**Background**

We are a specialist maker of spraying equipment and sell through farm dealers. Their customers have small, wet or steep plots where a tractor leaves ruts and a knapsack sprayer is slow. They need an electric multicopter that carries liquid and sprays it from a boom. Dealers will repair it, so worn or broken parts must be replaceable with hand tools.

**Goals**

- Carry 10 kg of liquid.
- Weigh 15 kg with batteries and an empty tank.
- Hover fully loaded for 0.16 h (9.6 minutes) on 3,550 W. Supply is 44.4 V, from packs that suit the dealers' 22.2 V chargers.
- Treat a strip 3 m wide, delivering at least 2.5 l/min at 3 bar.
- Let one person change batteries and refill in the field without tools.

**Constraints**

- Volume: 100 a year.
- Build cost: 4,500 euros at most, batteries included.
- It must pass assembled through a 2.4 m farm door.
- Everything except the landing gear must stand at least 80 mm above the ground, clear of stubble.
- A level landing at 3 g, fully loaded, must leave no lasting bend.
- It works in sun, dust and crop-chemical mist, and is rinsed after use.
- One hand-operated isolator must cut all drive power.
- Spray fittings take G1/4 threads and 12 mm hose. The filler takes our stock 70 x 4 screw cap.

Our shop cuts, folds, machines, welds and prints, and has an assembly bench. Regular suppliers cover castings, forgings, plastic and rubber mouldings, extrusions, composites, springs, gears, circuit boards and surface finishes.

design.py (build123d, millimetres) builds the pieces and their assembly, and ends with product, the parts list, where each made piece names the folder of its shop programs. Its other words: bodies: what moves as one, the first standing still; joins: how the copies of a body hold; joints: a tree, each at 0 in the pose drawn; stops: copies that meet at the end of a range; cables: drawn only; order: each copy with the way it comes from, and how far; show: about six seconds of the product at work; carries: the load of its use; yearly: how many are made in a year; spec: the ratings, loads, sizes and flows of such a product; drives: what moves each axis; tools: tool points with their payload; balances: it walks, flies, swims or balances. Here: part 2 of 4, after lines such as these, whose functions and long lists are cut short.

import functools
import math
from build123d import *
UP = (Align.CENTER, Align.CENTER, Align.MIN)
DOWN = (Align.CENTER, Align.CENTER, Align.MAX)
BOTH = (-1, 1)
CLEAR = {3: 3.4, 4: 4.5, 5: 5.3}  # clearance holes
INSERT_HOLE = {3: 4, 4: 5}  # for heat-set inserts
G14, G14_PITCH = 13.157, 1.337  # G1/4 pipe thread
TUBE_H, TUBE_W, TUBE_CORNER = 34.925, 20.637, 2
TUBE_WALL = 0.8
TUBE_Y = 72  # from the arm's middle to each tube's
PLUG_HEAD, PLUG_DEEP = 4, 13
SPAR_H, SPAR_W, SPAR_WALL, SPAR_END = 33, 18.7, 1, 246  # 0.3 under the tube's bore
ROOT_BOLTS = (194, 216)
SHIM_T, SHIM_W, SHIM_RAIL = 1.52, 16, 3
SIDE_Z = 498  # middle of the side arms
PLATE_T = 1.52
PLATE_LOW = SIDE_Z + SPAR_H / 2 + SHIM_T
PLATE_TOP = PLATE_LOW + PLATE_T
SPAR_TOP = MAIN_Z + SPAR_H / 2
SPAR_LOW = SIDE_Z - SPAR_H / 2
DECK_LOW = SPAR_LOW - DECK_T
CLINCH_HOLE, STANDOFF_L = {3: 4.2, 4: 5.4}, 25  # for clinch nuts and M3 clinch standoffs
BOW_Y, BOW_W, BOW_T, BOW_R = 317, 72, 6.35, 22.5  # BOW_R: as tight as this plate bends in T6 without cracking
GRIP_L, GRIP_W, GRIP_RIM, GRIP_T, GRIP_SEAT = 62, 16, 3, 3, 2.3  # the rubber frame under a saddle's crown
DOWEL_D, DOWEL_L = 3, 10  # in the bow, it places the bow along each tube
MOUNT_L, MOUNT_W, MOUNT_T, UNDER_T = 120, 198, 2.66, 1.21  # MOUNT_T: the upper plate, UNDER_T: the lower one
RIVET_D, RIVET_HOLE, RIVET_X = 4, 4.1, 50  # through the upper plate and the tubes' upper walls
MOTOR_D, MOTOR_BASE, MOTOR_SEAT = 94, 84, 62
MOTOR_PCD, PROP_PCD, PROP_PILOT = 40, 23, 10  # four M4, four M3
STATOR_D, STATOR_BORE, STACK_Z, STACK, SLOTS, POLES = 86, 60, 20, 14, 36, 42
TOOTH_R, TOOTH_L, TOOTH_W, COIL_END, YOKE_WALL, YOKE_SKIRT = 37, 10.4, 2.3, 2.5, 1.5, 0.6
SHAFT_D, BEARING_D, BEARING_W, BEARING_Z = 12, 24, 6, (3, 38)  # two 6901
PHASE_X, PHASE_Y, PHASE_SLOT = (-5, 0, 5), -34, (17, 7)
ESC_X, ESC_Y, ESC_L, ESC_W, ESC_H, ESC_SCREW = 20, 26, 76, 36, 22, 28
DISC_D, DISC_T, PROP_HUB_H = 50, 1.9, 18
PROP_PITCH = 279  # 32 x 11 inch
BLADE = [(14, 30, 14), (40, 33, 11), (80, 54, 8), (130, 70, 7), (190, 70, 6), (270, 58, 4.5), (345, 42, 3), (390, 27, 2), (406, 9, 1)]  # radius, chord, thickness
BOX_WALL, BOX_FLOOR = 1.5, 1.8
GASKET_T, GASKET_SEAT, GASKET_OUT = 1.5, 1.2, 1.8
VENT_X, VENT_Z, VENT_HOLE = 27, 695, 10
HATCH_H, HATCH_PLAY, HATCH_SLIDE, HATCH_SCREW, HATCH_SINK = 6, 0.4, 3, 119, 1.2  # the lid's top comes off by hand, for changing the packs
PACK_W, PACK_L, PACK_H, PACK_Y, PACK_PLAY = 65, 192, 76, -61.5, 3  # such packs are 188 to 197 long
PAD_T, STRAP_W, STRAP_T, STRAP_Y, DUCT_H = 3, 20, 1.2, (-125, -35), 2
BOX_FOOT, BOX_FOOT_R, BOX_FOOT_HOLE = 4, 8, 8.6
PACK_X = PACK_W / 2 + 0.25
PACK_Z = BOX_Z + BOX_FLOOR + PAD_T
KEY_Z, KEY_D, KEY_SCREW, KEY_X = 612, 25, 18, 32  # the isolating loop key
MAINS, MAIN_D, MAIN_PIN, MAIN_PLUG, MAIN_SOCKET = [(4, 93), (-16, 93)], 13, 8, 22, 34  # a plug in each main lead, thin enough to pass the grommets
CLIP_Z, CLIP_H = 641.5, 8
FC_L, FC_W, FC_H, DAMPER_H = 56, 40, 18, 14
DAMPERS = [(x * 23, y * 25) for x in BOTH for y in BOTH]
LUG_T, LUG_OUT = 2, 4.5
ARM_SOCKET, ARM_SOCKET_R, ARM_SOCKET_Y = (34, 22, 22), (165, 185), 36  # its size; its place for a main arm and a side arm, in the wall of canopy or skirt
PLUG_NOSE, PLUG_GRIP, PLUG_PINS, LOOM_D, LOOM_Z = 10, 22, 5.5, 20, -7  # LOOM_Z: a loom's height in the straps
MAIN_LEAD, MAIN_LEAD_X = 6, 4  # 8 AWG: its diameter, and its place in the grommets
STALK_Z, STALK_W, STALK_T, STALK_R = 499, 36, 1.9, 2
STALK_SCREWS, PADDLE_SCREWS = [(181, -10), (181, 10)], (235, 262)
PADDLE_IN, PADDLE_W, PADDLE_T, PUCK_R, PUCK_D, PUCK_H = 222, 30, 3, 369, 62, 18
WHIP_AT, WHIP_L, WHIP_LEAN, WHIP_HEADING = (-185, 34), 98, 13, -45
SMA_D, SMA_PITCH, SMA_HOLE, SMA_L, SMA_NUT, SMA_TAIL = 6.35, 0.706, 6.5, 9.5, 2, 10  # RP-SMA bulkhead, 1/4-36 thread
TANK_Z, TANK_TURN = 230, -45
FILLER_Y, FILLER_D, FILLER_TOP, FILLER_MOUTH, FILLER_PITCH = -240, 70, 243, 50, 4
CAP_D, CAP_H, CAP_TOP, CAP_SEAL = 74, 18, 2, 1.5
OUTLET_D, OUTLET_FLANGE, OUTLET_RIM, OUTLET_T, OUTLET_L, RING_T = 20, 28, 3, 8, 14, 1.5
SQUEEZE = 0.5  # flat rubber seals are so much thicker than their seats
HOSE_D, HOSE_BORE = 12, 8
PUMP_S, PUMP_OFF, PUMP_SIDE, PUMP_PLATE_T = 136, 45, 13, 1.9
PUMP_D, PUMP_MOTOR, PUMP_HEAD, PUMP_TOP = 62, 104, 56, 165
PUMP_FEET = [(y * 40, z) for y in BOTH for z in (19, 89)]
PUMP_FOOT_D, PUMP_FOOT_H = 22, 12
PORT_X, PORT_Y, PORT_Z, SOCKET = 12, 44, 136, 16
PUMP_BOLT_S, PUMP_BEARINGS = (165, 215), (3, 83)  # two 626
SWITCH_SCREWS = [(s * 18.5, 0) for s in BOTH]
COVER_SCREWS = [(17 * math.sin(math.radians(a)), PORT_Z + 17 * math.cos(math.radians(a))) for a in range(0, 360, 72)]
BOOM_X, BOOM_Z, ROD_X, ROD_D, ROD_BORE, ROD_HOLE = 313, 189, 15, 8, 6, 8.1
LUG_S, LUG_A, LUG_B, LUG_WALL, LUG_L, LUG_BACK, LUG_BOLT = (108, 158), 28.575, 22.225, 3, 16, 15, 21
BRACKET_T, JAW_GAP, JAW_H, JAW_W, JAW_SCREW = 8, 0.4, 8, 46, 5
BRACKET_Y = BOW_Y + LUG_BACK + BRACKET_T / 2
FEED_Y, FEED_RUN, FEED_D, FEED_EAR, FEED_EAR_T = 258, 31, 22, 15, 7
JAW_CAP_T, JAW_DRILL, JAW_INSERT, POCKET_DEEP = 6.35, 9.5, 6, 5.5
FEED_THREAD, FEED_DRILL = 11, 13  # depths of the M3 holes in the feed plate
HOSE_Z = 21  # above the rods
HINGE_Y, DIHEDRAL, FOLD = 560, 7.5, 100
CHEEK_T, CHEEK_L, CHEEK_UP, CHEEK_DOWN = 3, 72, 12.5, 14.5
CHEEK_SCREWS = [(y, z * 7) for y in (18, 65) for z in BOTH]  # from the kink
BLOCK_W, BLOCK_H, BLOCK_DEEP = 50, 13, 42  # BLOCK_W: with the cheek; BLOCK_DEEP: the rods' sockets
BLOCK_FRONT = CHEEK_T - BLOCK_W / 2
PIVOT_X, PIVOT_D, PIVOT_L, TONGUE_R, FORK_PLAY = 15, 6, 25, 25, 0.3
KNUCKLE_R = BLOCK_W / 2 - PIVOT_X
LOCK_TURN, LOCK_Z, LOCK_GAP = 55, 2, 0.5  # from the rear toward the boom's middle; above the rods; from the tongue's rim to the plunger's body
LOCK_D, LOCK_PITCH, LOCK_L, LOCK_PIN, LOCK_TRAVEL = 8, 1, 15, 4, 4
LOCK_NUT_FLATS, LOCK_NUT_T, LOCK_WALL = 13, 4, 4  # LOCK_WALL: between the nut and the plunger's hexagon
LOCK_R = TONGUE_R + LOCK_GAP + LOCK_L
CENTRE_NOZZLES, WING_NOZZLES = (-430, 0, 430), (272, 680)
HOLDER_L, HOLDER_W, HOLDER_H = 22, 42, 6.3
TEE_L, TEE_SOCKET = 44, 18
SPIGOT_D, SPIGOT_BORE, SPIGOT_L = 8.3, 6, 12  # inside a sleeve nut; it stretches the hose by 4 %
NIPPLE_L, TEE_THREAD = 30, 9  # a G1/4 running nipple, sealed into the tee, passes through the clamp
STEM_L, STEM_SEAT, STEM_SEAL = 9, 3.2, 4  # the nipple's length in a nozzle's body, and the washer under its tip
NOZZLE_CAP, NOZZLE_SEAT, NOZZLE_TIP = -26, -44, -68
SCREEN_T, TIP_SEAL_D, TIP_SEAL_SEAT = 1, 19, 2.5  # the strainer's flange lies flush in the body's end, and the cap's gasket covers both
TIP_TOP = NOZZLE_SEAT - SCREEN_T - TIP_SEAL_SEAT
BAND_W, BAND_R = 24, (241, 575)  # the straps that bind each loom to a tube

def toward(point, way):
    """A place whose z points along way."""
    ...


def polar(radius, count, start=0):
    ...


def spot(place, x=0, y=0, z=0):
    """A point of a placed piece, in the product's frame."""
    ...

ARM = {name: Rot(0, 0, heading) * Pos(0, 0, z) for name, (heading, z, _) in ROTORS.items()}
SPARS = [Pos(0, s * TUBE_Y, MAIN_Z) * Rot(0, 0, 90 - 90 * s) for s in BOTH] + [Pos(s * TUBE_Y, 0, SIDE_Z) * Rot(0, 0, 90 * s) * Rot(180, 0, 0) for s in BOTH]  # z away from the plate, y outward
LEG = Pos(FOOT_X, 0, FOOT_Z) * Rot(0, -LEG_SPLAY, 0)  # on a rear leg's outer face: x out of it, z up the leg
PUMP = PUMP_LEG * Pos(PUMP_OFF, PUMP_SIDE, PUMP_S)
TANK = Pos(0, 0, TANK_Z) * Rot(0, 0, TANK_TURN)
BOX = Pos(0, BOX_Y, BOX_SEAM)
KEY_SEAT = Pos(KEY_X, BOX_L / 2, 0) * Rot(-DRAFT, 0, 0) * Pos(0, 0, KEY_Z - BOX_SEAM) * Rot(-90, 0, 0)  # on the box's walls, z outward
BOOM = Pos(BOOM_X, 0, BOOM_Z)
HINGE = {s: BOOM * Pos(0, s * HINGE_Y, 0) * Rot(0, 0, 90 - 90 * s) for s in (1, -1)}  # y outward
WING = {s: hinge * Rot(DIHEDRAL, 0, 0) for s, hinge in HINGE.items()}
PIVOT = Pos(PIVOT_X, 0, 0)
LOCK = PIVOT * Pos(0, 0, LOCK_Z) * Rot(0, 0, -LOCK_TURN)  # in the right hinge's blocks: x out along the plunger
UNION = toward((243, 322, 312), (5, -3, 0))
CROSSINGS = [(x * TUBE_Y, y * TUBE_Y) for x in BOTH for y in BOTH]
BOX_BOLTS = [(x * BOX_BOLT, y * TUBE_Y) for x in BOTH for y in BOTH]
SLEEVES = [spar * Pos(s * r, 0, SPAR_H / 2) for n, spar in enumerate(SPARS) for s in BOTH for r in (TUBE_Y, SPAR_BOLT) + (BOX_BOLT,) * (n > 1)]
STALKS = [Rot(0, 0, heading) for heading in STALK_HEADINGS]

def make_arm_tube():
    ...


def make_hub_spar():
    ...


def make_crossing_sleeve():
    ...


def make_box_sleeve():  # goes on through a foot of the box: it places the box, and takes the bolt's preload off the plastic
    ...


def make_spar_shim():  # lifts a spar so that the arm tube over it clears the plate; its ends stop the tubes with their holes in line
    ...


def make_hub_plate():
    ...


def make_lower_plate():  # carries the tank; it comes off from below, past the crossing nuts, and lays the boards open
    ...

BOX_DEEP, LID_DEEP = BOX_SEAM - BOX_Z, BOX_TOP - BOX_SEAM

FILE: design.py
BRACKET_HOLES = [(p.X - BOOM_X, p.Z - BOOM_Z) for p in (spot(LEG, LUG_BOLT, 0, s) for s in LUG_S)]
POCKET = [(-43, -76), (12, -59), (16, -14), (-55, -14), (-58, -30)]


def rod_jaw(corners, holes=()):
    """A plate across the boom with two seats for the rods in its upper edge."""
    with BuildPart() as jaw:
        with BuildSketch() as outline:
            Polygon(*corners, align=None)
            fillet(outline.vertices(), 3)
            with Locations(*[(s * ROD_X, 0) for s in BOTH]):
                Circle(ROD_D / 2, mode=Mode.SUBTRACT)
            for hole in holes:
                with Locations(hole):
                    Circle(CLEAR[4] / 2, mode=Mode.SUBTRACT)
        extrude(amount=BRACKET_T / 2, both=True)
    return jaw.part


def jaw_screws():
    return [toward((s * JAW_SCREW, -JAW_GAP, 0), (0, 1, 0)) for s in BOTH]


def bracket_pocket():  # in the far face, it saves weight
    with BuildSketch() as pocket:
        Polygon(*POCKET, align=None)
        fillet(pocket.vertices(), 4)
    return pocket.sketch


def make_boom_bracket():
    with BuildPart() as bracket:
        add(rod_jaw([(-83, -24), (-63, -88), (17, -63), (21, -22), (30, -18), (30, -JAW_GAP), (-33, -JAW_GAP), (-49, 7), (-61, 5), (-67, -20)], BRACKET_HOLES))
        extrude(Pos(0, 0, -BRACKET_T / 2) * bracket_pocket(), amount=POCKET_DEEP, dir=(0, 0, 1), mode=Mode.SUBTRACT)
        with Locations(*jaw_screws()):
            Hole(INSERT_HOLE[3] / 2, JAW_DRILL)  # for the cap's M3 inserts
    return bracket.part


def make_feed_plate():
    with BuildPart() as plate:
        add(rod_jaw([(-45, -16), (28, -24), (33, -JAW_GAP), (-29, -JAW_GAP), (-45, 10)]))
        with Locations(*jaw_screws()):
            Hole(1.5, FEED_THREAD)  # M3
            Hole(1.25, FEED_DRILL)
    return plate.part


def rod_cap(length):
    with BuildPart() as cap:
        with Locations((0, 0, JAW_GAP)):
            Box(JAW_W, length, JAW_H - JAW_GAP, align=UP)
        chamfer(cap.edges().filter_by(Axis.Y).group_by(Axis.Z)[-1], 2)
        with Locations(*[toward((s * ROD_X, 0, 0), (0, 1, 0)) for s in BOTH]):
            Hole(ROD_D / 2)
        with Locations(*[(s * JAW_SCREW, 0) for s in BOTH]):
            Hole(CLEAR[3] / 2)
    return cap.part


def make_boom_cap():
    return rod_cap(JAW_CAP_T)


def make_feed_saddle():
    with BuildPart() as saddle:
        add(rod_cap(2 * BRACKET_T))
        with BuildSketch(Plane.YZ.offset(FEED_D / 2)) as ear:  # carries the feed tee
            Polygon((-BRACKET_T, JAW_H - 1), (BRACKET_T, JAW_H - 1), (FEED_EAR + 5, HOSE_Z), (FEED_EAR + 5, HOSE_Z + FEED_EAR + 5), (-FEED_EAR - 5, HOSE_Z + FEED_EAR + 5), (-FEED_EAR - 5, HOSE_Z), align=None)
            fillet(ear.vertices().group_by(Axis.Y)[-1], 4)
            with Locations(*[(s * FEED_EAR, HOSE_Z + FEED_EAR) for s in BOTH]):
                Circle(CLEAR[3] / 2, mode=Mode.SUBTRACT)
        extrude(amount=FEED_EAR_T)
    return saddle.part


def make_nozzle_clamp():
    """One of two like halves; the nipple between tee and nozzle draws them onto the rods."""
    with BuildPart() as half:
        with BuildSketch(Plane.XY.offset(JAW_GAP)):
            RectangleRounded(HOLDER_W, HOLDER_L, 3)
            Circle(G14 / 2 + 0.25, mode=Mode.SUBTRACT)
        extrude(amount=HOLDER_H - JAW_GAP)
        chamfer(half.faces().sort_by(Axis.Z)[-1].outer_wire().edges(), 1.5)
        with Locations(*[toward((s * ROD_X, 0, 0), (0, 1, 0)) for s in BOTH]):
            Hole(ROD_D / 2)
    return half.part


def rod_block(start, window):
    """What both blocks of a hinge have, along +y from the kink: sockets for the rods, a rear wall, and posts for the cheek's inserts."""
    with BuildPart() as block:
        with BuildSketch():
            with Locations((BLOCK_FRONT, start)):
                Rectangle(BLOCK_W - CHEEK_T, CHEEK_L - start, align=Align.MIN)
            with Locations((0, CHEEK_L - 5)):
                RectangleRounded(17, window, 4, align=(Align.CENTER, Align.MAX), mode=Mode.SUBTRACT)  # saves weight
        extrude(amount=BLOCK_H / 2, both=True)
        with BuildSketch(Plane.YZ.offset(BLOCK_W / 2)) as wall:
            with Locations((KNUCKLE_R + 4.5, -CHEEK_DOWN)):
                Rectangle(CHEEK_L - KNUCKLE_R - 4.5, CHEEK_UP + CHEEK_DOWN, align=Align.MIN)
            fillet(wall.vertices().group_by(Axis.X)[-1], 4)
        extrude(amount=-CHEEK_T)
        with BuildSketch(Plane.YZ.offset(BLOCK_FRONT)):
            with Locations(*[(y, 0) for y, z in CHEEK_SCREWS if z > 0]):
                SlotCenterToCenter(2 * CHEEK_SCREWS[-1][1], 9, rotation=90)
        extrude(amount=8)
        with Locations(*[toward((s * ROD_X, CHEEK_L, 0), (0, 1, 0)) for s in BOTH]):
            CounterSinkHole(ROD_HOLE / 2, ROD_HOLE / 2 + 0.6, BLOCK_DEEP, 90)
        with Locations(*[toward((BLOCK_FRONT, y, z), (-1, 0, 0)) for y, z in CHEEK_SCREWS]):
            Hole(INSERT_HOLE[3] / 2, 6)
    return block.part


def make_hinge_block():  # the right one
    with BuildPart() as block:
        add(mirror(rod_block(FORK_PLAY, 34), Plane.XZ, mode=Mode.PRIVATE))
        with BuildSketch(Plane.XY.offset(CHEEK_UP)) as fork:
            Polygon((-15, -32), (BLOCK_W / 2, -32), (BLOCK_W / 2, KNUCKLE_R), (0, KNUCKLE_R), (-15, -5), align=None)
            fillet(fork.vertices().group_by(Axis.Y)[-1].sort_by(Axis.X)[-1], KNUCKLE_R)
        extrude(amount=0.2 - PIVOT_L)
        with BuildSketch(Plane(LOCK)):  # the plunger's ear
            Polygon((LOCK_R, -17), (LOCK_R, 7), (LOCK_R - 14, 15), (KNUCKLE_R + 4, 0), align=None)
        extrude(amount=7, both=True)
        with Locations(PIVOT * Rot(0, 0, -FOLD) * Pos(KNUCKLE_R, KNUCKLE_R + 2)):  # the face that the folded wing meets
            Box(BLOCK_W, BLOCK_W, 2 * PIVOT_L, align=(Align.MAX, Align.MIN, Align.CENTER), mode=Mode.SUBTRACT)
        with BuildSketch():  # the slot for the tongue
            with Locations(PIVOT):
                Circle(TONGUE_R + LOCK_GAP)
            with Locations((0, -FORK_PLAY)):
                Rectangle(BLOCK_W, BLOCK_W, align=(Align.CENTER, Align.MIN))
        extrude(amount=BLOCK_H / 2 + FORK_PLAY, both=True, mode=Mode.SUBTRACT)
        with Locations(PIVOT):
            Hole(PIVOT_D / 2)
        with Locations(*[toward((s * ROD_X, -CHEEK_L, 0), (0, -1, 0)) for s in BOTH]):  # the rods' sockets reach into the fork
            Hole(ROD_HOLE / 2, BLOCK_DEEP)
        with Locations(LOCK * toward((LOCK_R, 0, 0), (1, 0, 0))):
            Hole(LOCK_D / 2 + 0.1, LOCK_L + 1)
        with Locations(LOCK * Pos(LOCK_R - LOCK_WALL, 0)):  # the slot that holds the plunger's nut
            Box(LOCK_NUT_T + 0.3, LOCK_NUT_FLATS + 0.3, 2 * LOCK_NUT_FLATS, align=(Align.MAX, Align.CENTER, Align.CENTER), mode=Mode.SUBTRACT)
    return block.part


LOCK_HOLES = [PIVOT * Rot(0, 0, angle) * PIVOT.inverse() * LOCK * toward((TONGUE_R, 0, 0), (1, 0, 0)) for angle in (0, FOLD)]


def make_wing_block():  # the right one
    with BuildPart() as block:
        with Locations(Rot(DIHEDRAL, 0, 0)):
            add(rod_block(KNUCKLE_R + 3.5, 44))
        with BuildSketch():  # the tongue
            with Locations(PIVOT):
                Circle(TONGUE_R)
            with Locations((0, FORK_PLAY)):
                Rectangle(BLOCK_W, BLOCK_W, align=Align.MAX, mode=Mode.SUBTRACT)
            with Locations((BLOCK_FRONT, FORK_PLAY)):
                Rectangle(BLOCK_W - CHEEK_T, KNUCKLE_R + 4.5, align=Align.MIN)
        extrude(amount=BLOCK_H / 2, both=True)
        with Locations(PIVOT * Pos(0, 0, BLOCK_H / 2)):
            CounterSinkHole(PIVOT_D / 2 + 0.05, PIVOT_D / 2 + 0.5, BLOCK_H, 90)
        with Locations(*LOCK_HOLES):
            Hole(LOCK_PIN / 2 + 0.05, LOCK_TRAVEL + 1)
    return block.part


def left_hand(piece):
    with BuildPart() as other:
        add(mirror(piece, Plane.YZ, mode=Mode.PRIVATE))
    return other.part


def make_left_hinge_block():
    return left_hand(make_hinge_block())


def make_left_wing_block():
    return left_hand(make_wing_block())


def make_hinge_cheek():
    """Half of a hinge's front plate. The halves are pushed together before their screws are tightened, and then stop the spread wing without play."""
    kink = math.tan(math.radians(DIHEDRAL / 2))
    with BuildPart() as cheek:
        with BuildSketch() as outline:
            Polygon((-CHEEK_DOWN * kink, -CHEEK_DOWN), (CHEEK_L, -CHEEK_DOWN), (CHEEK_L, CHEEK_UP), (CHEEK_UP * kink, CHEEK_UP), align=None)
            fillet(outline.vertices().group_by(Axis.X)[-1], 4)
            with Locations(*CHEEK_SCREWS):
                Circle(CLEAR[3] / 2, mode=Mode.SUBTRACT)
        extrude(amount=CHEEK_T / 2, both=True)
    return cheek.part


# ---------------------------------------------------------------- bought: standard parts

def socket_screw(d, length, button):
    head_d, head_h, key = {3: (5.7, 1.65, 2), 4: (7.6, 2.2, 2.5), 5: (9.5, 2.75, 3)}[d] if button else {3: (5.5, 3, 2.5), 4: (7, 4, 3), 5: (8.5, 5, 4)}[d]
    with BuildPart() as screw:
        with BuildSketch(Plane.XZ):
            with BuildLine():
                Polyline((head_d / 2, 0.15 * head_h), (head_d / 2, 0), (d / 2, 0), (d / 2, 0.12 * d - length), (0.38 * d, -length), (0, -length), (0, head_h), (0.7 * key, head_h))
                if button:
                    RadiusArc((0.7 * key, head_h), (head_d / 2, 0.15 * head_h), 0.6 * head_d)
                else:
                    Polyline((0.7 * key, head_h), (0.45 * head_d, head_h), (head_d / 2, 0.9 * head_h), (head_d / 2, 0.15 * head_h))
            make_face()
        revolve(axis=Axis.Z)
        with BuildSketch(Plane.XY.offset(head_h)):
            RegularPolygon(key / 2, 6, major_radius=False)
        extrude(amount=-0.55 * head_h, mode=Mode.SUBTRACT)
    return screw.part


def make_button_screw(d, length):  # ISO 7380
    return socket_screw(d, length, True)


def make_cap_screw(d, length):  # ISO 4762
    return socket_screw(d, length, False)


def make_lock_nut(d):  # ISO 10511
    flats, body, high = {3: (5.5, 2.4, 4), 4: (7, 3.2, 5), 5: (8, 4.7, 6.2)}[d]
    with BuildPart() as nut:
        with BuildSketch():
            RegularPolygon(flats / 2, 6, major_radius=False)
        extrude(amount=body)
        Cylinder(0.47 * flats, high, align=UP)
        chamfer(nut.edges().group_by(Axis.Z)[-1], 0.07 * flats)
        Hole(d / 2)
    return nut.part


def make_ring(bore, outside, length):  # washers, standoffs, seals, bearing rings, straight hoses and rods
    with BuildPart() as ring:
        Cylinder(outside / 2, length, align=UP)
        Hole(bore / 2)
    return ring.part


def make_insert(d, length):
    with BuildPart() as insert:
        Cylinder(INSERT_HOLE[d] / 2, length, align=DOWN)
        Hole(d / 2)
    return insert.part


def make_dowel():  # ISO 2338
    with BuildPart() as dowel:
        Cylinder(DOWEL_D / 2, DOWEL_L, align=UP)
        chamfer(dowel.edges().filter_by(GeomType.CIRCLE), 0.1 * DOWEL_D)
    return dowel.part


def make_blind_rivet():  # as set, in one with its mandrel
    r, back = RIVET_D / 2, -MOUNT_T - TUBE_WALL
    with BuildPart() as rivet:
        with BuildSketch(Plane.XZ):
            with BuildLine():
                Polyline((4.2, 0.6), (4.2, 0), (r, 0), (r, back), (2.7, back), (2.9, back - 1.6), (r, back - RIVET_D), (1.5, back - 1.4 * RIVET_D), (0, back - 1.4 * RIVET_D), (0, 0.5), (1.2, 0.5), (1.2, 1.7))
                RadiusArc((1.2, 1.7), (4.2, 0.6), 7)
            make_face()
        revolve(axis=Axis.Z)
    return rivet.part


def make_thumb_screw():  # DIN 464, M4 x 10
    with BuildPart() as screw:
        with Locations((0, 0, 6)):
            Cylinder(8, 3.5, align=UP)
        chamfer(screw.edges().filter_by(GeomType.CIRCLE), 0.4)
        with BuildSketch(Plane.XY.offset(6)):
            with PolarLocations(8, 24):
                Rectangle(0.8, 0.8, rotation=45)
        extrude(amount=3.5, mode=Mode.SUBTRACT)
        Cylinder(4, 6, align=UP)
        Cylinder(2, 10, align=DOWN)
        chamfer(screw.edges().group_by(Axis.Z)[0], 0.4)
    return screw.part


def make_thin_nut():  # ISO 4035, M8 x 1
    with BuildPart() as nut:
        with BuildSketch():
            RegularPolygon(LOCK_NUT_FLATS / 2, 6, major_radius=False)
        extrude(amount=LOCK_NUT_T)
        Hole(LOCK_D / 2)
    return nut.part


def make_lock_body():  # of the index plunger
    with BuildPart() as body:
        Cylinder(LOCK_D / 2, LOCK_L, align=DOWN)
        chamfer(body.edges().group_by(Axis.Z)[0], 0.6)
        with BuildSketch():
            RegularPolygon(5, 6, major_radius=False)
        extrude(amount=5)
        Hole(LOCK_PIN / 2 + 0.03)
    return body.part


def make_lock_pin():  # with its knob; the spring lies in the body
    r, tip = LOCK_PIN / 2, -LOCK_L - LOCK_TRAVEL
    with BuildPart() as pin:
        with BuildSketch(Plane.XZ):
            with BuildLine():
                Polyline((0, 22.3), (0, tip), (r - 0.3, tip), (r, tip + 0.3), (r, 5.3), (5.5, 5.3))
                RadiusArc((5.5, 5.3), (9, 15), 13)
                Line((9, 15), (9, 18))
                RadiusArc((9, 18), (0, 22.3), -12)
            make_face()
        revolve(axis=Axis.Z)
    return pin.part


def make_clinch_nut(d):
    with BuildPart() as nut:
        Cylinder({3: 6.3, 4: 7.9}[d] / 2, d / 2, align=UP)
        Cylinder(CLINCH_HOLE[d] / 2, 0.9, align=DOWN)
        Hole(d / 2)
    return nut.part


def make_shoulder_screw():  # ISO 7379, 6 x 25
    with BuildPart() as screw:
        with Locations((0, 0, PIVOT_L)):
            Cylinder(5, 4.5, align=UP)
        chamfer(screw.edges().group_by(Axis.Z)[-1], 0.4)
        with BuildSketch(screw.faces().sort_by(Axis.Z)[-1]):
            RegularPolygon(1.5, 6, major_radius=False)
        extrude(amount=-2.4, mode=Mode.SUBTRACT)
        Cylinder(PIVOT_D / 2, PIVOT_L, align=UP)
        Cylinder(2.5, 9.5, align=DOWN)
        chamfer(screw.edges().group_by(Axis.Z)[0], 0.5)
    return screw.part


def make_grommet(hole, bore, panel, pierced=None):  # pierced: it has a skin, with the battery's leads through it at these places
    with BuildPart() as grommet:
        Cylinder(hole / 2 + 2.5, 2, align=UP)
        with Locations((0, 0, -panel)):
            Cylinder(hole / 2 + 1, 2, align=DOWN)
        fillet(grommet.edges().filter_by(GeomType.CIRCLE), 0.8)
        Cylinder(hole / 2, panel, align=DOWN)
        with Locations((0, 0, 2 if pierced is None else 1.2)):
            Cylinder(bore / 2, panel + 4, align=DOWN, mode=Mode.SUBTRACT)
        for x in pierced or ():
            with Locations((x, 0)):
                Hole(MAIN_LEAD / 2)
    return grommet.part


def make_tube_plug():
    with BuildPart() as plug:
        with BuildSketch():
            RectangleRounded(TUBE_H, TUBE_W, TUBE_CORNER)
        extrude(amount=PLUG_HEAD)
        fillet(plug.edges().group_by(Axis.Z)[-1], 1.2)
        with BuildSketch():
            RectangleRounded(TUBE_H - 4.8, TUBE_W - 4.8, 0.8)
        extrude(amount=-PLUG_DEEP)
        with BuildSketch(*[Plane.XY.offset(-z) for z in (4, 8, 12)]):
            RectangleRounded(TUBE_H - 2 * TUBE_WALL, TUBE_W - 2 * TUBE_WALL, TUBE_CORNER - TUBE_WALL)
        extrude(amount=0.9)
        Box(TUBE_H - 8, TUBE_W - 8, PLUG_DEEP, align=DOWN, mode=Mode.SUBTRACT)
    return plug.part


def make_band(width, high, corner, t, length):  # a strap or tie, closed round something of that section, along y
    with BuildPart() as band:
        with BuildSketch(Plane.XZ):
            RectangleRounded(width + 2 * t, high + 2 * t, corner + t)
            RectangleRounded(width, high, corner, mode=Mode.SUBTRACT)
        extrude(amount=length / 2, both=True)
    return band.part


def make_arm_strap():  # closed round a tube and, toward -y, the loom beside it
    with BuildPart() as strap:
        with BuildSketch(Plane.YZ):
            for out, mode in ((STRAP_T, Mode.ADD), (0, Mode.SUBTRACT)):
                with BuildSketch(mode=Mode.PRIVATE) as loop:
                    RectangleRounded(TUBE_W + 2 * out, TUBE_H + 2 * out, TUBE_CORNER + out)
                    with Locations((ARM_SOCKET_Y - TUBE_Y, LOOM_Z)):
                        Circle(LOOM_D / 2 + out)
                    Polygon((-TUBE_W / 2 + TUBE_CORNER, TUBE_H / 2 + out), *[(ARM_SOCKET_Y - TUBE_Y + y, LOOM_Z + z) for y, z in (polar(LOOM_D / 2 + out, 1, a)[0] for a in (120, 270))],
                            (-TUBE_W / 2 + TUBE_CORNER, -TUBE_H / 2 - out), align=None)
                add(loop.sketch, mode=mode)
        extrude(amount=BAND_W / 2, both=True)
    return strap.part


def make_boom_tie():
    with BuildPart() as tie:
        with BuildSketch(Plane.XZ):
            SlotCenterToCenter(2 * ROD_X, ROD_D + 2.4)
            SlotCenterToCenter(2 * ROD_X, ROD_D, mode=Mode.SUBTRACT)
        extrude(amount=1.8, both=True)
        with Locations((0, 0, -ROD_D / 2 - 0.6)):
            Box(6.4, 6.2, 4.6, align=DOWN)
    return tie.part


# ---------------------------------------------------------------- bought: motor and propeller

def make_motor_base():
    with BuildPart() as base:
        Cylinder(MOTOR_BASE / 2, 6, align=UP)
        chamfer(base.edges().group_by(Axis.Z)[0], 1.5)
        with Locations((0, 0, 2.5)):
            Cylinder(MOTOR_BASE / 2 - 1, 6, align=UP, mode=Mode.SUBTRACT)
        with PolarLocations(30, 5, -30, 300):
            Hole(8)  # saves weight; the air comes in between base and yoke
        with BuildSketch():
            with Locations((0, PHASE_Y)):
                SlotOverall(*PHASE_SLOT)  # for the phase leads
        extrude(amount=6, mode=Mode.SUBTRACT)
        with PolarLocations(MOTOR_PCD / 2, 4, 45):
            Cylinder(4, 6, align=UP)
            Hole(2)  # M4
        Cylinder(BEARING_D / 2 + 1.5, BEARING_Z[1] + BEARING_W, align=UP)
        with BuildSketch(Plane.XY.offset(STACK_Z)):  # carries the stator
            Circle(STATOR_BORE / 2)
            Circle(STATOR_BORE / 2 - 1.2, mode=Mode.SUBTRACT)
            with PolarLocations(21, 6):
                Rectangle(17, 1.8)
        extrude(amount=STACK)
        Hole(BEARING_D / 2 - 0.8)
        Cylinder(BEARING_D / 2, BEARING_Z[0] + BEARING_W, align=UP, mode=Mode.SUBTRACT)
        with Locations((0, 0, BEARING_Z[1])):
            Cylinder(BEARING_D / 2, BEARING_W, align=UP, mode=Mode.SUBTRACT)
    return base.part


def make_motor_stator():
    with BuildPart() as stator:
        with BuildSketch(Plane.XY.offset(STACK_Z)):
            Circle(STATOR_D / 2)
            Circle(STATOR_D / 2 - 1.2, mode=Mode.SUBTRACT)
            with PolarLocations(STATOR_D / 2 - 1, SLOTS, 180 / SLOTS):
                Rectangle(3, 2.2, mode=Mode.SUBTRACT)
            with PolarLocations(TOOTH_R, SLOTS):
                Rectangle(TOOTH_L, TOOTH_W)
            Circle(STATOR_BORE / 2 + 2.2)
            Circle(STATOR_BORE / 2, mode=Mode.SUBTRACT)
        extrude(amount=STACK)
    return stator.part


def make_motor_windings():  # one coil on each tooth, joined by the phase ring below; wire fills half of them
    with BuildPart() as windings:
        with BuildSketch(Plane.XY.offset(STACK_Z - COIL_END)):
            with PolarLocations(TOOTH_R, SLOTS):
                Trapezoid(6.2, 8, 86, rotation=90)
        extrude(amount=STACK + 2 * COIL_END)
        with BuildSketch(Plane.XY.offset(STACK_Z)):
            with PolarLocations(TOOTH_R, SLOTS):
                Rectangle(TOOTH_L, TOOTH_W)
        extrude(amount=STACK, mode=Mode.SUBTRACT)
        with BuildSketch(Plane.XY.offset(STACK_Z - COIL_END + 0.5)):
            Circle(1 - PHASE_Y)
            Circle(-0.5 - PHASE_Y, mode=Mode.SUBTRACT)
        extrude(amount=-2)
        with Locations((0, PHASE_Y, 2.5)):
            Box(12, 3, STACK_Z - COIL_END - 3, align=UP)
    return windings.part


def make_motor_magnets():  # bonded in the yoke
    with BuildPart() as magnets:
        with BuildSketch(Plane.XY.offset(STACK_Z)):
            Circle(MOTOR_D / 2 - YOKE_WALL)
            Circle(STATOR_D / 2 + 0.5, mode=Mode.SUBTRACT)
            with PolarLocations(STATOR_D / 2 + 0.7, POLES):
                Rectangle(3, 1.2, mode=Mode.SUBTRACT)
        extrude(amount=STACK)
    return magnets.part


def make_motor_yoke():
    with BuildPart() as yoke:
        with Locations((0, 0, 9)):
            Cylinder(MOTOR_D / 2, 34, align=UP)
        Hole(MOTOR_D / 2 - YOKE_SKIRT)
        with Locations((0, 0, STACK_Z)):  # thick only behind the magnets
            add(make_ring(MOTOR_D - 2 * YOKE_WALL, MOTOR_D, STACK))
    return yoke.part


def make_motor_bell():
    r, top = MOTOR_D / 2, BEARING_Z[1] + BEARING_W
    with BuildPart() as bell:
        with BuildSketch(Plane.XZ):
            Polygon((r - 1.6, 40), (r - YOKE_SKIRT, 40), (r - YOKE_SKIRT, 43), (r, 43), (r, 49), (r - 4, 52.5), (18, 55), (18, MOTOR_SEAT), (7.5, MOTOR_SEAT), (7.5, top + 8),
                    (18, top + 8), (20, 52.8), (r - 4.6, 50.8), (r - 1.6, 48.2), align=None)
        revolve(axis=Axis.Z)
        with BuildSketch(Plane.XY.offset(46)):
            with PolarLocations(31, 6):
                SlotOverall(23, 17, rotation=90)
        extrude(amount=10, mode=Mode.SUBTRACT)
        with Locations((0, 0, MOTOR_SEAT)):
            with PolarLocations(PROP_PCD / 2, 4, 45):
                Hole(1.5, 10)  # M3
    return bell.part

def make_motor_shaft():  # hollow
    low, top = BEARING_Z[0], BEARING_Z[1] + BEARING_W
    with BuildPart() as shaft:
        with BuildSketch(Plane.XZ):
            Polygon((4.5, 0.5), (SHAFT_D / 2, 0.5), (SHAFT_D / 2, low - 1), (5.5, low - 1), (5.5, low), (SHAFT_D / 2, low), (SHAFT_D / 2, top), (7.5, top), (7.5, MOTOR_SEAT),
                    (PROP_PILOT / 2, MOTOR_SEAT), (PROP_PILOT / 2, MOTOR_SEAT + 11.5), (PROP_PILOT / 2 - 0.5, MOTOR_SEAT + 12), (0, MOTOR_SEAT + 12), (0, MOTOR_SEAT), (4.5, MOTOR_SEAT - 3), align=None)
        revolve(axis=Axis.Z)
    return shaft.part


def make_motor_circlip():
    with BuildPart() as clip:
        with BuildSketch(Plane.XY.offset(BEARING_Z[0] - 1)):
            Circle(7.7)
            Circle(5.5, mode=Mode.SUBTRACT)
            Rectangle(10, 2, align=(Align.MIN, Align.CENTER), mode=Mode.SUBTRACT)
        extrude(amount=1)
    return clip.part


@functools.cache
def make_ccw_propeller():
    with BuildPart() as blade:
        for radius, chord, thick in BLADE:
            twist = min(math.degrees(math.atan(PROP_PITCH / (2 * math.pi * radius))), 0.3 * (radius - BLADE[0][0]))
            camber = 0.04 * chord * (radius > DISC_D)
            with BuildSketch(Plane((radius, 0, PROP_HUB_H / 2), (0, math.cos(math.radians(twist)), math.sin(math.radians(twist))), (1, 0, 0))):
                with BuildLine():  # the leading edge is toward +y
                    back = Spline((-0.55 * chord, 0.2), (-0.2 * chord, 0.36 * thick + 0.8 * camber), (0.15 * chord, thick / 2 + camber), (0.38 * chord, 0.3 * thick + 0.4 * camber), (0.45 * chord, 0),
                                  (0.38 * chord, 0.4 * camber - 0.3 * thick), (0.15 * chord, camber - thick / 2), (-0.2 * chord, 0.8 * camber - 0.36 * thick), (-0.55 * chord, -0.2))
                    Line(back @ 1, back @ 0)
                make_face()
        loft()
    with BuildPart() as propeller:
        Cylinder(DISC_D / 2, PROP_HUB_H, align=UP)
        add([blade.part, Rot(0, 0, 180) * blade.part])
        Hole(PROP_PILOT / 2 + 0.05)
        with PolarLocations(PROP_PCD / 2, 4, 45):
            Hole(CLEAR[3] / 2)
    return propeller.part


def make_cw_propeller():
    with BuildPart() as propeller:
        add(mirror(make_ccw_propeller(), Plane.XZ, mode=Mode.PRIVATE))
    return propeller.part


# ---------------------------------------------------------------- bought: electrics

def make_speed_controller():
    with BuildPart() as esc:
        Box(ESC_L, ESC_W, ESC_H, align=UP)
        fillet(esc.edges().filter_by(Axis.Z), 3)
        with Locations(*[(0, y, ESC_H) for y in range(-12, 13, 4)]):
            Box(ESC_L - 12, 2, 5, align=DOWN, mode=Mode.SUBTRACT)  # fins
        with Locations(*[(s * ESC_SCREW, 0) for s in BOTH]):
            Cylinder(1.5, 6, align=UP, mode=Mode.SUBTRACT)  # M3
    return esc.part


def make_module(size):  # a potted unit with two screw lugs
    with BuildPart() as module:
        Box(*size, align=UP)
        fillet(module.edges().filter_by(Axis.Z), 2)
        chamfer(module.edges().group_by(Axis.Z)[-1], 0.8)
        with BuildSketch():
            SlotCenterToCenter(size[1] + 2 * LUG_OUT, 8, rotation=90)
            with Locations(*[(0, s * (size[1] / 2 + LUG_OUT)) for s in BOTH]):
                Circle(CLEAR[3] / 2, mode=Mode.SUBTRACT)
        extrude(amount=LUG_T)
    return module.part


def make_socket(size):  # its +x end takes a plug
    with BuildPart() as socket:
        add(make_module(size))
        with Locations((size[0] / 2, 0, size[2] / 2)):
            Box(PLUG_NOSE, size[1] - 4, size[2] - 4, align=(Align.MAX, Align.CENTER, Align.CENTER), mode=Mode.SUBTRACT)
    return socket.part


def make_plug(size):  # as it sits in a socket of that size
    with BuildPart() as plug:
        with Locations((size[0] / 2, 0, size[2] / 2)):
            Box(PLUG_GRIP, size[1], size[2] - 1, align=(Align.MIN, Align.CENTER, Align.CENTER))
            fillet(plug.edges().filter_by(Axis.X), 2)
            Box(PLUG_NOSE, size[1] - 4, size[2] - 4, align=(Align.MAX, Align.CENTER, Align.CENTER))
        chamfer(plug.edges().group_by(Axis.X)[0], 0.8)
    return plug.part


def make_flight_controller():
    with BuildPart() as unit:
        Box(FC_L, FC_W, FC_H, align=UP)
        fillet(unit.edges().filter_by(Axis.Z), 3)
        chamfer(unit.edges().group_by(Axis.Z)[-1], 1.5)
        with BuildSketch():
            with Locations(*[(s * DAMPERS[-1][0], 0) for s in BOTH]):
                SlotCenterToCenter(2 * DAMPERS[-1][1], 9, rotation=90)
            with Locations(*DAMPERS):
                Circle(CLEAR[3] / 2, mode=Mode.SUBTRACT)
        extrude(amount=LUG_T)
    return unit.part


def make_damper():  # a hollow ball of soft silicone between two ends; four of them tune the flight controller to 20 Hz, a third of the slowest blade beat
    with BuildPart() as damper:
        with BuildSketch(Plane.XZ):
            with BuildLine():
                Polyline((4, 1.5), (4, 0), (1.5, 0), (1.5, -4), (0, -4), (0, 1.5), (3, 1.5))  # M3
                RadiusArc((3, 1.5), (3, 9), -4.2)
                Polyline((3, 9), (0, 9), (0, DAMPER_H - 4.5), (1.5, DAMPER_H - 4.5), (1.5, DAMPER_H), (4, DAMPER_H), (4, 9))  # M3
                RadiusArc((4, 9), (4, 1.5), 4.4)
            make_face()
        revolve(axis=Axis.Z)
    return damper.part


def make_antenna_socket():  # z = 0 is its flange's face; the coax is crimped into its tail
    with BuildPart() as socket:
        with BuildSketch():
            RegularPolygon(4, 6, major_radius=False)
        extrude(amount=-2)
        Cylinder(1.7, SMA_TAIL, align=DOWN)
        Cylinder(SMA_D / 2, SMA_L, align=UP)
        with Locations((0, 0, SMA_L)):
            Hole(2.3, 2)
            Cylinder(0.45, 2, align=DOWN)  # the insulated pin
    return socket.part


def make_antenna_nut():
    with BuildPart() as nut:
        with BuildSketch():
            RegularPolygon(4, 6, major_radius=False)
        extrude(amount=SMA_NUT)
        Hole(SMA_D / 2)
    return nut.part


def make_antenna_puck():
    with BuildPart() as puck:
        Cylinder(PUCK_D / 2 - 5, 3, align=UP)
        with Locations((0, 0, 3)):
            Cylinder(PUCK_D / 2, PUCK_H - 3, align=UP)
        fillet(puck.edges().filter_by(GeomType.CIRCLE).group_by(SortBy.RADIUS)[-1].sort_by(Axis.Z)[-1], 7)
        fillet(puck.edges().filter_by(GeomType.CIRCLE).group_by(SortBy.RADIUS)[-1].sort_by(Axis.Z)[0], 3)
    return puck.part


WHIP_Z = PLATE_T + SMA_NUT + 0.5  # its foot, above the socket's flange


def make_radio_antenna():
    with BuildPart() as antenna:
        Cylinder(5, 10, align=UP)
        with Locations(Pos(0, 0, 7) * Rot(0, WHIP_LEAN, 0)):
            Cone(4, 3, WHIP_L - 10, align=UP)
        fillet(antenna.edges().filter_by(GeomType.CIRCLE).sort_by(Axis.Z)[-1], 2)
        Cylinder(SMA_D / 2, SMA_L - WHIP_Z, align=UP, mode=Mode.SUBTRACT)  # 1/4-36
    return antenna.part


def make_battery_pack():
    with BuildPart() as pack:
        Box(PACK_W, PACK_L, PACK_H, align=UP)
        fillet(pack.edges().filter_by(Axis.Y), 4)
        with Locations((0, -PACK_Y, PACK_H)):
            Box(30, 16, 12, align=UP)
            with Locations((0, 0, 2)):
                Box(26, 12, 10, align=UP, mode=Mode.SUBTRACT)
            with Locations((0, 20, 0)):  # the balance socket
                Box(20, 7, 6, align=UP)
                Box(18, 5, 6, align=UP, mode=Mode.SUBTRACT)
        with BuildSketch(Plane.YZ.shift_origin((0, sum(STRAP_Y) / 2 - PACK_Y, PACK_H))):  # the loop that it is lifted by
            SlotOverall(62, 40)
            SlotOverall(62 - 2 * STRAP_T, 40 - 2 * STRAP_T, mode=Mode.SUBTRACT)
        extrude(amount=STRAP_W / 2, both=True)
    return pack.part


def make_pack_plug():
    with BuildPart() as plug:
        Box(26, 12, 10, align=DOWN)
        chamfer(plug.edges().group_by(Axis.Z)[0], 0.8)
        Box(30, 16, 14, align=UP)
    return plug.part


def make_main_socket():  # z = 0 is its mouth; the clip lies between its collars
    with BuildPart() as socket:
        Cylinder(MAIN_D / 2, MAIN_SOCKET, align=UP)
        with Locations((0, 0, 0), (0, 0, CLIP_H + 3)):
            Cylinder(MAIN_D / 2 + 1, 2, align=UP)
        Cylinder(MAIN_PIN / 2, 14, align=UP, mode=Mode.SUBTRACT)
    return socket.part


def make_main_plug():
    with BuildPart() as plug:
        Cylinder(MAIN_PIN / 2, 14, align=UP)
        chamfer(plug.edges().group_by(Axis.Z)[-1], 1)
        Cylinder(MAIN_D / 2, MAIN_PLUG, align=DOWN)
    return plug.part


def make_key_socket():
    with BuildPart() as socket:
        Cylinder(KEY_D / 2 - 0.15, 28, align=DOWN)
        with BuildSketch():
            SlotOverall(2 * KEY_SCREW + 10, KEY_D + 6)
            with Locations(*[(s * KEY_SCREW, 0) for s in BOTH]):
                Circle(CLEAR[3] / 2, mode=Mode.SUBTRACT)
        extrude(amount=LUG_T)
        with BuildSketch(Plane.XY.offset(LUG_T)):
            SlotOverall(KEY_D - 4, 12)
        extrude(amount=-14, mode=Mode.SUBTRACT)
    return socket.part


def make_loop_key():
    with BuildPart() as key:
        with BuildSketch():
            SlotOverall(KEY_D - 4, 12)
        extrude(amount=-14)
        chamfer(key.edges().group_by(Axis.Z)[0], 1)
        Box(KEY_D, 15, 26, align=UP)
        fillet(key.edges().filter_by(Axis.Y).group_by(Axis.Z)[-1], 10)
        with Locations(toward((0, 0, 15), (0, 1, 0))):
            Hole(6)
    return key.part


def make_box_vent():
    with BuildPart() as vent:
        Cylinder(7, 2.5, align=UP)
        chamfer(vent.edges().group_by(Axis.Z)[-1], 0.8)
        Cylinder(VENT_HOLE / 2, BOX_WALL, align=DOWN)
        with Locations((0, 0, -BOX_WALL)):
            Cone(VENT_HOLE / 2 - 0.5, VENT_HOLE / 2 + 0.4, 3, align=DOWN)
        Hole(3.5)
        Cylinder(3.5, 0.5, align=UP)  # the membrane
    return vent.part


# ---------------------------------------------------------------- bought: pump, fittings and nozzles

def make_pump_motor():
    foot = PUMP_PLATE_T + PUMP_FOOT_H / 2 - PUMP_OFF
    with BuildPart() as motor:
        Cylinder(PUMP_D / 2 - 1.5, PUMP_MOTOR, align=UP)
        Cylinder(PUMP_D / 2, 16, align=UP)
        fillet(motor.edges().group_by(Axis.Z)[0], 4)
        with Locations((0, 0, PUMP_MOTOR)):
            Cylinder(PUMP_D / 2, 16, align=DOWN)
        Cylinder(12, 2, align=DOWN)
        with BuildSketch(Plane.YZ.offset(foot - 1)):
            for z in {z for _, z in PUMP_FEET}:
                with Locations((0, z)):
                    SlotCenterToCenter(2 * PUMP_FEET[-1][0], PUMP_FOOT_D + 2)
            with Locations((0, 54)):
                Rectangle(64, 70)
            with Locations(*PUMP_FEET):
                Circle(7, mode=Mode.SUBTRACT)
        extrude(amount=2)
        with Locations((foot, 0, 54)):
            Box(14, 30, 60, align=(Align.MIN, Align.CENTER, Align.CENTER))
        with BuildSketch(Plane.XZ):  # bearing seats, the bore between the magnets, and the crank room
            Polygon((0, 2), (9.5, 2), (9.5, 9), (21, 9), (21, 82), (9.5, 82), (9.5, 90), (22, 90), (22, PUMP_MOTOR), (0, PUMP_MOTOR), align=None)
        revolve(axis=Axis.Z, mode=Mode.SUBTRACT)
    return motor.part


def make_pump_rotor():
    with BuildPart() as rotor:
        with BuildSketch(Plane.XZ):
            Polygon((0, 3), (3, 3), (3, 9), (4.5, 9), (4.5, 13), (9, 13), (9, 24), (17, 26), (17, 32), (20.5, 32), (20.5, 70), (17, 70), (17, 77), (4.5, 79), (4.5, 83), (3, 83), (3, 92), (0, 92), align=None)
        revolve(axis=Axis.Z)
        with Locations((1.2, 0, 92)):
            Cylinder(7, 7, align=UP)  # the eccentric
    return rotor.part


def make_pump_diaphragm():  # with the cup that the eccentric works
    with BuildPart() as diaphragm:
        Cylinder(25, 2 + SQUEEZE, align=UP)
        Cylinder(12, 10, align=DOWN)
        with Locations((0, 0, -4)):
            Cylinder(8.4, 6, align=DOWN, mode=Mode.SUBTRACT)
    return diaphragm.part


def make_pump_head():
    with BuildPart() as head:
        with BuildSketch(Plane.XY.offset(PUMP_MOTOR)):
            RectangleRounded(PUMP_HEAD, PUMP_HEAD, 16)
        extrude(amount=PUMP_TOP - PUMP_MOTOR)
        fillet(head.edges().group_by(Axis.Z)[-1], 6)
        with BuildSketch(Plane.YZ.offset(PUMP_HEAD / 2 - 12)):  # the bypass valve's cover
            with Locations((0, PORT_Z)):
                Circle(18)
            with Locations(*COVER_SCREWS):
                Circle(5.5)
        extrude(amount=19)
        with Locations(*[toward((PUMP_HEAD / 2 + 7, y, z), (1, 0, 0)) for y, z in COVER_SCREWS]):
            Hole(1.5, 10)  # M3
        with Locations(*[(*p, PUMP_TOP) for p in SWITCH_SCREWS]):
            Hole(1.5, 7)  # M3
        with Locations(*[toward((PORT_X, s * PORT_Y, PORT_Z), (0, s, 0)) for s in BOTH]):
            Cylinder(9, PORT_Y - 10, align=DOWN)
            Cylinder(11.5, 11, align=DOWN)  # the nut that locks the hose
            Hole(HOSE_D / 2, SOCKET)
            Hole(HOSE_BORE / 2, PORT_Y - 6)
        with Locations((0, 0, PUMP_MOTOR)):
            Cylinder(25, 2, align=UP, mode=Mode.SUBTRACT)
            Cylinder(21, 8, align=UP, mode=Mode.SUBTRACT)  # the chamber over the diaphragm
            with Locations(*[(PORT_X, s * 10) for s in BOTH]):
                Cylinder(3.5, PORT_Z - PUMP_MOTOR, align=UP, mode=Mode.SUBTRACT)  # through the check valves
    return head.part


def make_pressure_switch():
    with BuildPart() as switch:
        Box(30, 34, 20, align=UP)
        fillet(switch.edges().filter_by(Axis.Z), 6)
        fillet(switch.edges().group_by(Axis.Z)[-1], 3)
        with BuildSketch():
            SlotCenterToCenter(2 * SWITCH_SCREWS[-1][0], 7)
            with Locations(*SWITCH_SCREWS):
                Circle(CLEAR[3] / 2, mode=Mode.SUBTRACT)
        extrude(amount=LUG_T)
    return switch.part


def make_pump_foot():
    with BuildPart() as foot:
        Cylinder(PUMP_FOOT_D / 2, PUMP_FOOT_H, align=UP)
        fillet(foot.edges().filter_by(GeomType.CIRCLE), 2)
        with BuildSketch(Plane.XY.offset(PUMP_FOOT_H / 2 - 1)):
            Circle(PUMP_FOOT_D)
            Circle(7, mode=Mode.SUBTRACT)
        extrude(amount=2, mode=Mode.SUBTRACT)
        Hole(CLEAR[4] / 2)
    return foot.part


def make_filler_cap():
    with BuildPart() as cap:
        with BuildSketch(Plane.XY.offset(CAP_TOP)):
            Circle(CAP_D / 2)
        extrude(amount=-CAP_H)
        fillet(cap.edges().group_by(Axis.Z)[-1], 1.5)
        Cylinder(FILLER_D / 2, CAP_H, align=DOWN, mode=Mode.SUBTRACT)
        Hole(0.75)  # the vent
    return cap.part


def make_outlet_barb():  # G1/4 for a hose of 8
    with BuildPart() as fitting:
        with BuildSketch():
            RegularPolygon(8.5, 6, major_radius=False)
        extrude(amount=6)
        Cylinder(G14 / 2, 8, align=DOWN)
        chamfer(fitting.edges().group_by(Axis.Z)[0], 0.8)
        Cylinder(HOSE_BORE / 2, 10.4, align=UP)
        with Locations(*[(0, 0, 10.4 + 4.4 * k) for k in range(4)]):
            Cone(4.5, 3.9, 4.4, align=UP)
        Hole(3)
    return fitting.part


def make_hose_ferrule():
    with BuildPart() as ferrule:
        Cylinder(7.5, 9, align=UP)
        chamfer(ferrule.edges().filter_by(GeomType.CIRCLE), 0.8)
        Hole(HOSE_D / 2)
    return ferrule.part


def make_tank_strainer():  # a slotted thimble on a spigot
    with BuildPart() as strainer:
        Cylinder(5, 30, align=UP)
        Cylinder(3, 6, align=DOWN)
        with Locations((0, 0, 29)):
            Cylinder(2.3, 36, align=DOWN, mode=Mode.SUBTRACT)
        with Locations((0, 0, 3)):
            with PolarLocations(0, 2, 0, 180):
                Box(10, 2, 25, align=UP, mode=Mode.SUBTRACT)
    return strainer.part


def make_nozzle_strainer():  # the frame that carries the mesh
    with BuildPart() as strainer:
        Cylinder(5, 14, align=UP)
        Cylinder(7.5, SCREEN_T, align=DOWN)
        Hole(3.5)
    return strainer.part


def push_in(ways, reach, d, socket, waist):
    """A fitting with a hose socket toward each way."""
    with BuildPart() as fitting:
        with Locations(*[toward(Vector(way) * reach, way) for way in ways]):
            Cylinder(d / 2, socket + 4, align=DOWN)
        chamfer(fitting.edges().filter_by(GeomType.CIRCLE), 1)
        with Locations(*[toward((0, 0, 0), way) for way in ways]):
            Cylinder(waist / 2, reach - socket, align=UP)
    return fitting.part


def waterway(ways, reach, socket):
    with BuildPart() as way_through:
        with Locations(*[toward(Vector(way) * reach, way) for way in ways]):
            Cylinder(HOSE_D / 2, socket, align=DOWN)
            Cylinder(3.5, reach, align=DOWN)
    return way_through.part


def make_inline_fitting():
    ways = [(0, 0, 1), (0, 0, -1)]
    with BuildPart() as union:
        add(push_in(ways, FEED_RUN - 4, FEED_D + 1, SOCKET - 2, 17))
        add(waterway(ways, FEED_RUN, SOCKET), mode=Mode.SUBTRACT)
        add([toward(Vector(way) * (FEED_RUN - 4), way) * make_collet() for way in ways], mode=Mode.SUBTRACT)
    return union.part


def make_feed_tee():
    ways = [(0, 1, 0), (0, -1, 0), (0, 0, 1)]
    with BuildPart() as tee:
        add(push_in(ways, FEED_RUN - 4, FEED_D, SOCKET - 6, 17))
        with Locations(*[toward((0, s * FEED_EAR, FEED_EAR), (1, 0, 0)) for s in BOTH]):
            Cylinder(5, FEED_D)
            Hole(CLEAR[3] / 2)
        add(waterway(ways, FEED_RUN, SOCKET), mode=Mode.SUBTRACT)
        add([toward(Vector(way) * (FEED_RUN - 4), way) * make_collet() for way in ways], mode=Mode.SUBTRACT)
    return tee.part


def make_collet():
    with BuildPart() as collet:
        with BuildSketch(Plane.XZ):
            Polygon((HOSE_D / 2, -6), (7, -6), (7.6, -4), (7, -4), (7, 2), (FEED_D / 2 - 0.5, 2), (FEED_D / 2 - 0.5, 4), (HOSE_D / 2, 4), align=None)
        revolve(axis=Axis.Z)
    return collet.part


def hose_spigot():
    with BuildPart() as spigot:
        Cylinder(SPIGOT_D / 2, SPIGOT_L, align=UP)
        chamfer(spigot.edges().group_by(Axis.Z)[-1], 0.6)
        Hole(SPIGOT_BORE / 2)
    return spigot.part


def nozzle_head(ways):
    """Each hose is pushed on a spigot under a sleeve nut; the nuts are drawn in one with the body"""
    with BuildPart() as head:
        with Locations((0, 0, HOSE_Z)):
            add(push_in(ways, TEE_L, 15.5, TEE_SOCKET, 11.5))
        with Locations((0, 0, HOLDER_H)):
            Cylinder(7, HOSE_Z - HOLDER_H + 7.5, align=UP)
            Cylinder(8.5, TEE_THREAD + 1.5, align=UP)
            Cylinder(G14 / 2, TEE_THREAD, align=UP, mode=Mode.SUBTRACT)  # G1/4
        fillet(head.faces().filter_by(Plane.XY).sort_by(Axis.Z)[-1].edges(), 1.2)
        with Locations((0, 0, HOSE_Z)):
            add(waterway(ways, TEE_L, TEE_SOCKET), mode=Mode.SUBTRACT)
            with Locations(*[toward(Vector(way) * (TEE_L - TEE_SOCKET), way) for way in ways]):
                add(hose_spigot())
        with Locations((0, 0, HOSE_Z + 4.5)):
            Cylinder(4, HOSE_Z, align=DOWN, mode=Mode.SUBTRACT)  # the branch's bore, blind at the top
    return head.part


def make_nozzle_tee():
    return nozzle_head([(0, 1, 0), (0, -1, 0)])


def make_nozzle_elbow():
    return nozzle_head([(0, -1, 0)])


def make_nozzle_body():
    with BuildPart() as body:
        with BuildSketch(Plane.XY.offset(-HOLDER_H)):
            RegularPolygon(10, 6, major_radius=False)
        extrude(amount=-9)
        with Locations((0, 0, NOZZLE_SEAT - SCREEN_T)):
            Cylinder(10, -NOZZLE_SEAT - HOLDER_H, align=UP)
            Cylinder(7.6, SCREEN_T, align=UP, mode=Mode.SUBTRACT)  # for the strainer's flange
        with Locations(toward((0, 0, NOZZLE_CAP - 7), (0, 1, 0))):
            Cylinder(2.5, 26)  # bayonet pins
        Hole(4)
        with Locations((0, 0, NOZZLE_SEAT)):
            Cylinder(6, 16, align=UP, mode=Mode.SUBTRACT)  # room for the strainer
        with Locations((0, 0, -HOLDER_H)):
            Hole(G14 / 2, STEM_L + STEM_SEAT)  # G1/4
    return body.part


def make_nozzle_cap():
    with BuildPart() as cap:
        with BuildSketch(Plane.XZ.offset(-2)) as wings:
            Polygon((-15, NOZZLE_CAP - 3), (-21, NOZZLE_CAP - 9), (-18, NOZZLE_CAP - 31), (-11, NOZZLE_CAP - 27), (11, NOZZLE_CAP - 27), (18, NOZZLE_CAP - 31), (21, NOZZLE_CAP - 9), (15, NOZZLE_CAP - 3), align=None)
        extrude(amount=4)
        with Locations((0, 0, NOZZLE_CAP)):
            for d, length in ((32, 15), (27, 25), (19, 29)):
                Cylinder(d / 2, length, align=DOWN)
            Hole(10.1, NOZZLE_CAP - TIP_TOP)
            Hole(7.6, NOZZLE_CAP - NOZZLE_SEAT + 6)
            Hole(6.1)
            Box(27.4, 5.4, 9.9, align=DOWN, mode=Mode.SUBTRACT)  # the pins' way in
        with Locations(toward((0, 0, NOZZLE_CAP - 7), (0, 1, 0))):
            Cylinder(2.5, 27.4, mode=Mode.SUBTRACT)  # the notch that the gasket presses them into
        with BuildSketch(Plane.XY.offset(NOZZLE_CAP - 4.9)):  # and their quarter turn
            Circle(13.7)
            with Locations((3, -3)):
                Rectangle(20, 20, align=(Align.MIN, Align.MAX), mode=Mode.SUBTRACT)
            with Locations((-3, 3)):
                Rectangle(20, 20, align=(Align.MAX, Align.MIN), mode=Mode.SUBTRACT)
        extrude(amount=-5, mode=Mode.SUBTRACT)
    return cap.part


def make_nozzle_tip():
    with BuildPart() as tip:
        with Locations((0, 0, TIP_TOP)):
            Cylinder(7.5, 2.5, align=DOWN)
            Cylinder(6, TIP_TOP - NOZZLE_TIP, align=DOWN)
            chamfer(tip.edges().group_by(Axis.Z)[0], 1)
            Hole(2.3, NOZZLE_SEAT - NOZZLE_TIP - 7)
            Hole(0.5)
        with BuildSketch(Plane.XZ):
            Polygon((-1.2, NOZZLE_TIP), (1.2, NOZZLE_TIP), (0.3, NOZZLE_TIP + 2.5), (-0.3, NOZZLE_TIP + 2.5), align=None)  # the fan's slit
        extrude(amount=7, both=True, mode=Mode.SUBTRACT)
    return tip.part


def hose(start, between, end):
    """A hose that runs straight out of one fitting, hangs through the points, and runs straight into the next. start, end: two points each."""
    with BuildPart() as tube:
        with BuildLine() as path:
            first, last = Line(*start), Line(*end)
            Spline(first @ 1, *between, last @ 0, tangents=(first % 1, last % 0), tangent_scalars=(1, 1))
        with BuildSketch(Plane(first @ 0, z_dir=first % 0)):
            Circle(HOSE_D / 2)
            Circle(HOSE_BORE / 2, mode=Mode.SUBTRACT)
        sweep(path=path.wire())
    return tube.part


BARB_Z = TANK_Z - OUTLET_T - RING_T


def make_suction_hose():
    return hose([(0, 0, BARB_Z - 6), (0, 0, BARB_Z - 29)], [(-24, 9, 144), (-76, 40, 123), (-121, 85, 146), (-163, 148, 204), (-205, 196, 256)],
                [spot(PUMP, PORT_X, PORT_Y + 6, PORT_Z), spot(PUMP, PORT_X, PORT_Y - SOCKET, PORT_Z)])


def make_pressure_hose():
    return hose([spot(PUMP, PORT_X, SOCKET - PORT_Y, PORT_Z), spot(PUMP, PORT_X, -PORT_Y - 6, PORT_Z)], [(-236, 410, 272), (-200, 456, 273), (-136, 468, 280), (-42, 442, 273), (97, 388, 286)],
                [spot(UNION, z=-FEED_RUN - 6), spot(UNION, z=SOCKET - FEED_RUN)])


def make_feed_hose():
    return hose([spot(UNION, z=FEED_RUN - SOCKET), spot(UNION, z=FEED_RUN + 3)], [(300, 277, 296)],
                [spot(BOOM, 0, FEED_Y, HOSE_Z + FEED_RUN + 4), spot(BOOM, 0, FEED_Y, HOSE_Z + FEED_RUN - SOCKET)])


# ---------------------------------------------------------------- where the copies stand

OVER = Rot(180, 0, 0)
SIDES = {"right": 1, "left": -1}
TUBES = {name: [arm * Pos(0, s * TUBE_Y, 0) for s in BOTH] for name, arm in ARM.items()}
RED_TUBES = TUBES["right"] + TUBES["nose"] + TUBES["left"]
ROOT_HOLES = [tube * toward((r, 0, 0), (0, math.copysign(1, (ARM[name].inverse() * tube).position.Y), 0)) for name in ARM for tube in TUBES[name] for r in ROOT_BOLTS]  # z outward
BANDS = [TUBES[name][1] * Pos(r, 0, 0) * Rot(0, 180 * (name in SIDES and r < BOW_Y), 0) for name in ARM for r in BAND_R]  # a side arm's loom starts under the hub plate
STALK_BOLTS = [stalk * Pos(*p, PLATE_TOP) for stalk in STALKS for p in STALK_SCREWS]
PADDLE_BOLTS = [stalk * Pos(r, 0, STALK_Z + STALK_T + PADDLE_T) for stalk in STALKS for r in PADDLE_SCREWS]
SADDLES = [Pos(x * TUBE_Y, y * BOW_Y, SIDE_Z + TUBE_H / 2 + GRIP_SEAT) for y in (1, -1) for x in BOTH]
KEY = BOX * KEY_SEAT * Pos(0, 0, GASKET_SEAT)
PACKS = [Pos(s * PACK_X, PACK_Y, PACK_Z) for s in (1, -1)]
PLUG_Z = PACK_Z + PACK_H + 12
MAIN_MOUTHS = [Pos(*MAINS[0], CLIP_Z + CLIP_H + 2.5) * OVER, Pos(*MAINS[1], CLIP_Z - 2.5)]  # the hub's plus lead ends in a socket and its minus lead in a plug, so they can't be crossed
HATCH_SEAT = BOX * Pos(0, HATCH_SCREW, LID_DEEP)
WHIP = Pos(*WHIP_AT, PLATE_LOW)
BARB = TANK * Pos(0, 0, -OUTLET_T - RING_T) * OVER
FILLER = TANK * Pos(0, FILLER_Y, FILLER_TOP)
PUMP_PLATE = PUMP * Plane.YZ.offset(-PUMP_OFF).location
PUMP_BOLTS = [PUMP_PLATE * Pos(-PUMP_SIDE, s - PUMP_S) for s in PUMP_BOLT_S]
FEET = [PUMP_PLATE * Pos(*foot) for foot in PUMP_FEET]
LUGS = [Pos(0, s * BOW_Y, 0) * LEG * Pos(0, s * LUG_BACK, along) * Rot(90 + 90 * s, 0, 0) for s in (1, -1) for along in LUG_S]
BRACKETS = [BOOM * Pos(0, s * BRACKET_Y, 0) for s in (1, -1)]
FEED = BOOM * Pos(0, FEED_Y, 0)
JAW_SCREWS, FEED_SCREWS = ([jaw * Pos(s * JAW_SCREW, 0) for jaw in jaws for s in BOTH] for jaws in (BRACKETS, [FEED]))
FEED_WAYS = [(0, 1, 0), (0, -1, 0), (0, 0, 1)]
TEES = [BOOM * Pos(0, y, 0) for y in CENTRE_NOZZLES] + [wing * Pos(0, WING_NOZZLES[0], 0) for wing in WING.values()]
ELBOWS = [wing * Pos(0, WING_NOZZLES[1], 0) for wing in WING.values()]
NOZZLES = TEES + ELBOWS
STUB, FEED_STUB = TEE_L - TEE_SOCKET, FEED_RUN - SOCKET  # from a fitting's middle to the end of its hose
ALONG = Rot(-90, 0, 0)  # lays z along the boom
HALVES = [half for s in HINGE for half in ((HINGE[s] * Rot(0, 0, 180), s), (WING[s], -s))]  # of each hinge: y away from the kink, and the side of x that is the front
CHEEK_HOLES = [half * toward((-front * BLOCK_FRONT, y, z), (front, 0, 0)) for half, front in HALVES for y, z in CHEEK_SCREWS]
PIVOTS = [hinge * Pos(s * PIVOT_X, 0, CHEEK_UP - PIVOT_L) for s, hinge in HINGE.items()]
LOCKS = [hinge * Pos(s * PIVOT_X, 0, LOCK_Z) * Rot(0, 0, s * (90 - LOCK_TURN) - 90) * Plane((LOCK_R, 0, 0), (0, 0, 1), (1, 0, 0)).location for s, hinge in HINGE.items()]


def at(piece, places):
    return [place * piece for place in places]


if __name__ == "__main__":
    tube, clinch_nut, nut_m3, nut_m4, nut_m5 = make_arm_tube(), make_clinch_nut(4), make_lock_nut(3), make_lock_nut(4), make_lock_nut(5)
    m3x5, m3x6, m3x8, m3x10, m3x16 = [make_button_screw(3, length) for length in (5, 6, 8, 10, 16)]
    m4x8, m4x16, m4x20 = [make_button_screw(4, length) for length in (8, 16, 20)]
    m4x45, m5x35, washer_m4, wide_washer = make_cap_screw(4, 45), make_button_screw(5, 35), make_ring(4.3, 9, 0.8), make_ring(4.3, 12, 1)
    assembly = Compound(children=[
        Pos(0, 0, PLATE_LOW) * make_hub_plate(),  # Hub plate-1
        Pos(0, 0, DECK_LOW) * make_lower_plate(),  # Lower plate-1
        *at(make_hub_spar(), SPARS),  # Hub spar
        *at(make_spar_shim(), [spar * Pos(0, 0, -SPAR_H / 2 - SHIM_T) for spar in SPARS]),  # Spar shim
        *at(make_crossing_sleeve(), SLEEVES),  # Crossing sleeve
        *at(make_box_sleeve(), [Pos(*p, SPAR_TOP + BOX_FOOT) for p in BOX_BOLTS]),  # Box sleeve
        *at(make_cap_screw(5, 80), [Pos(*p, SPAR_TOP + 1) for p in CROSSINGS]),  # Crossing bolt
        *at(make_ring(5.3, 10, 1), [Pos(*p, z) for z in (SPAR_TOP, SPAR_LOW - 1) for p in CROSSINGS]),  # Crossing washer
        *at(nut_m5, [Pos(*p, SPAR_LOW - 1) * OVER for p in CROSSINGS]),  # Crossing nut
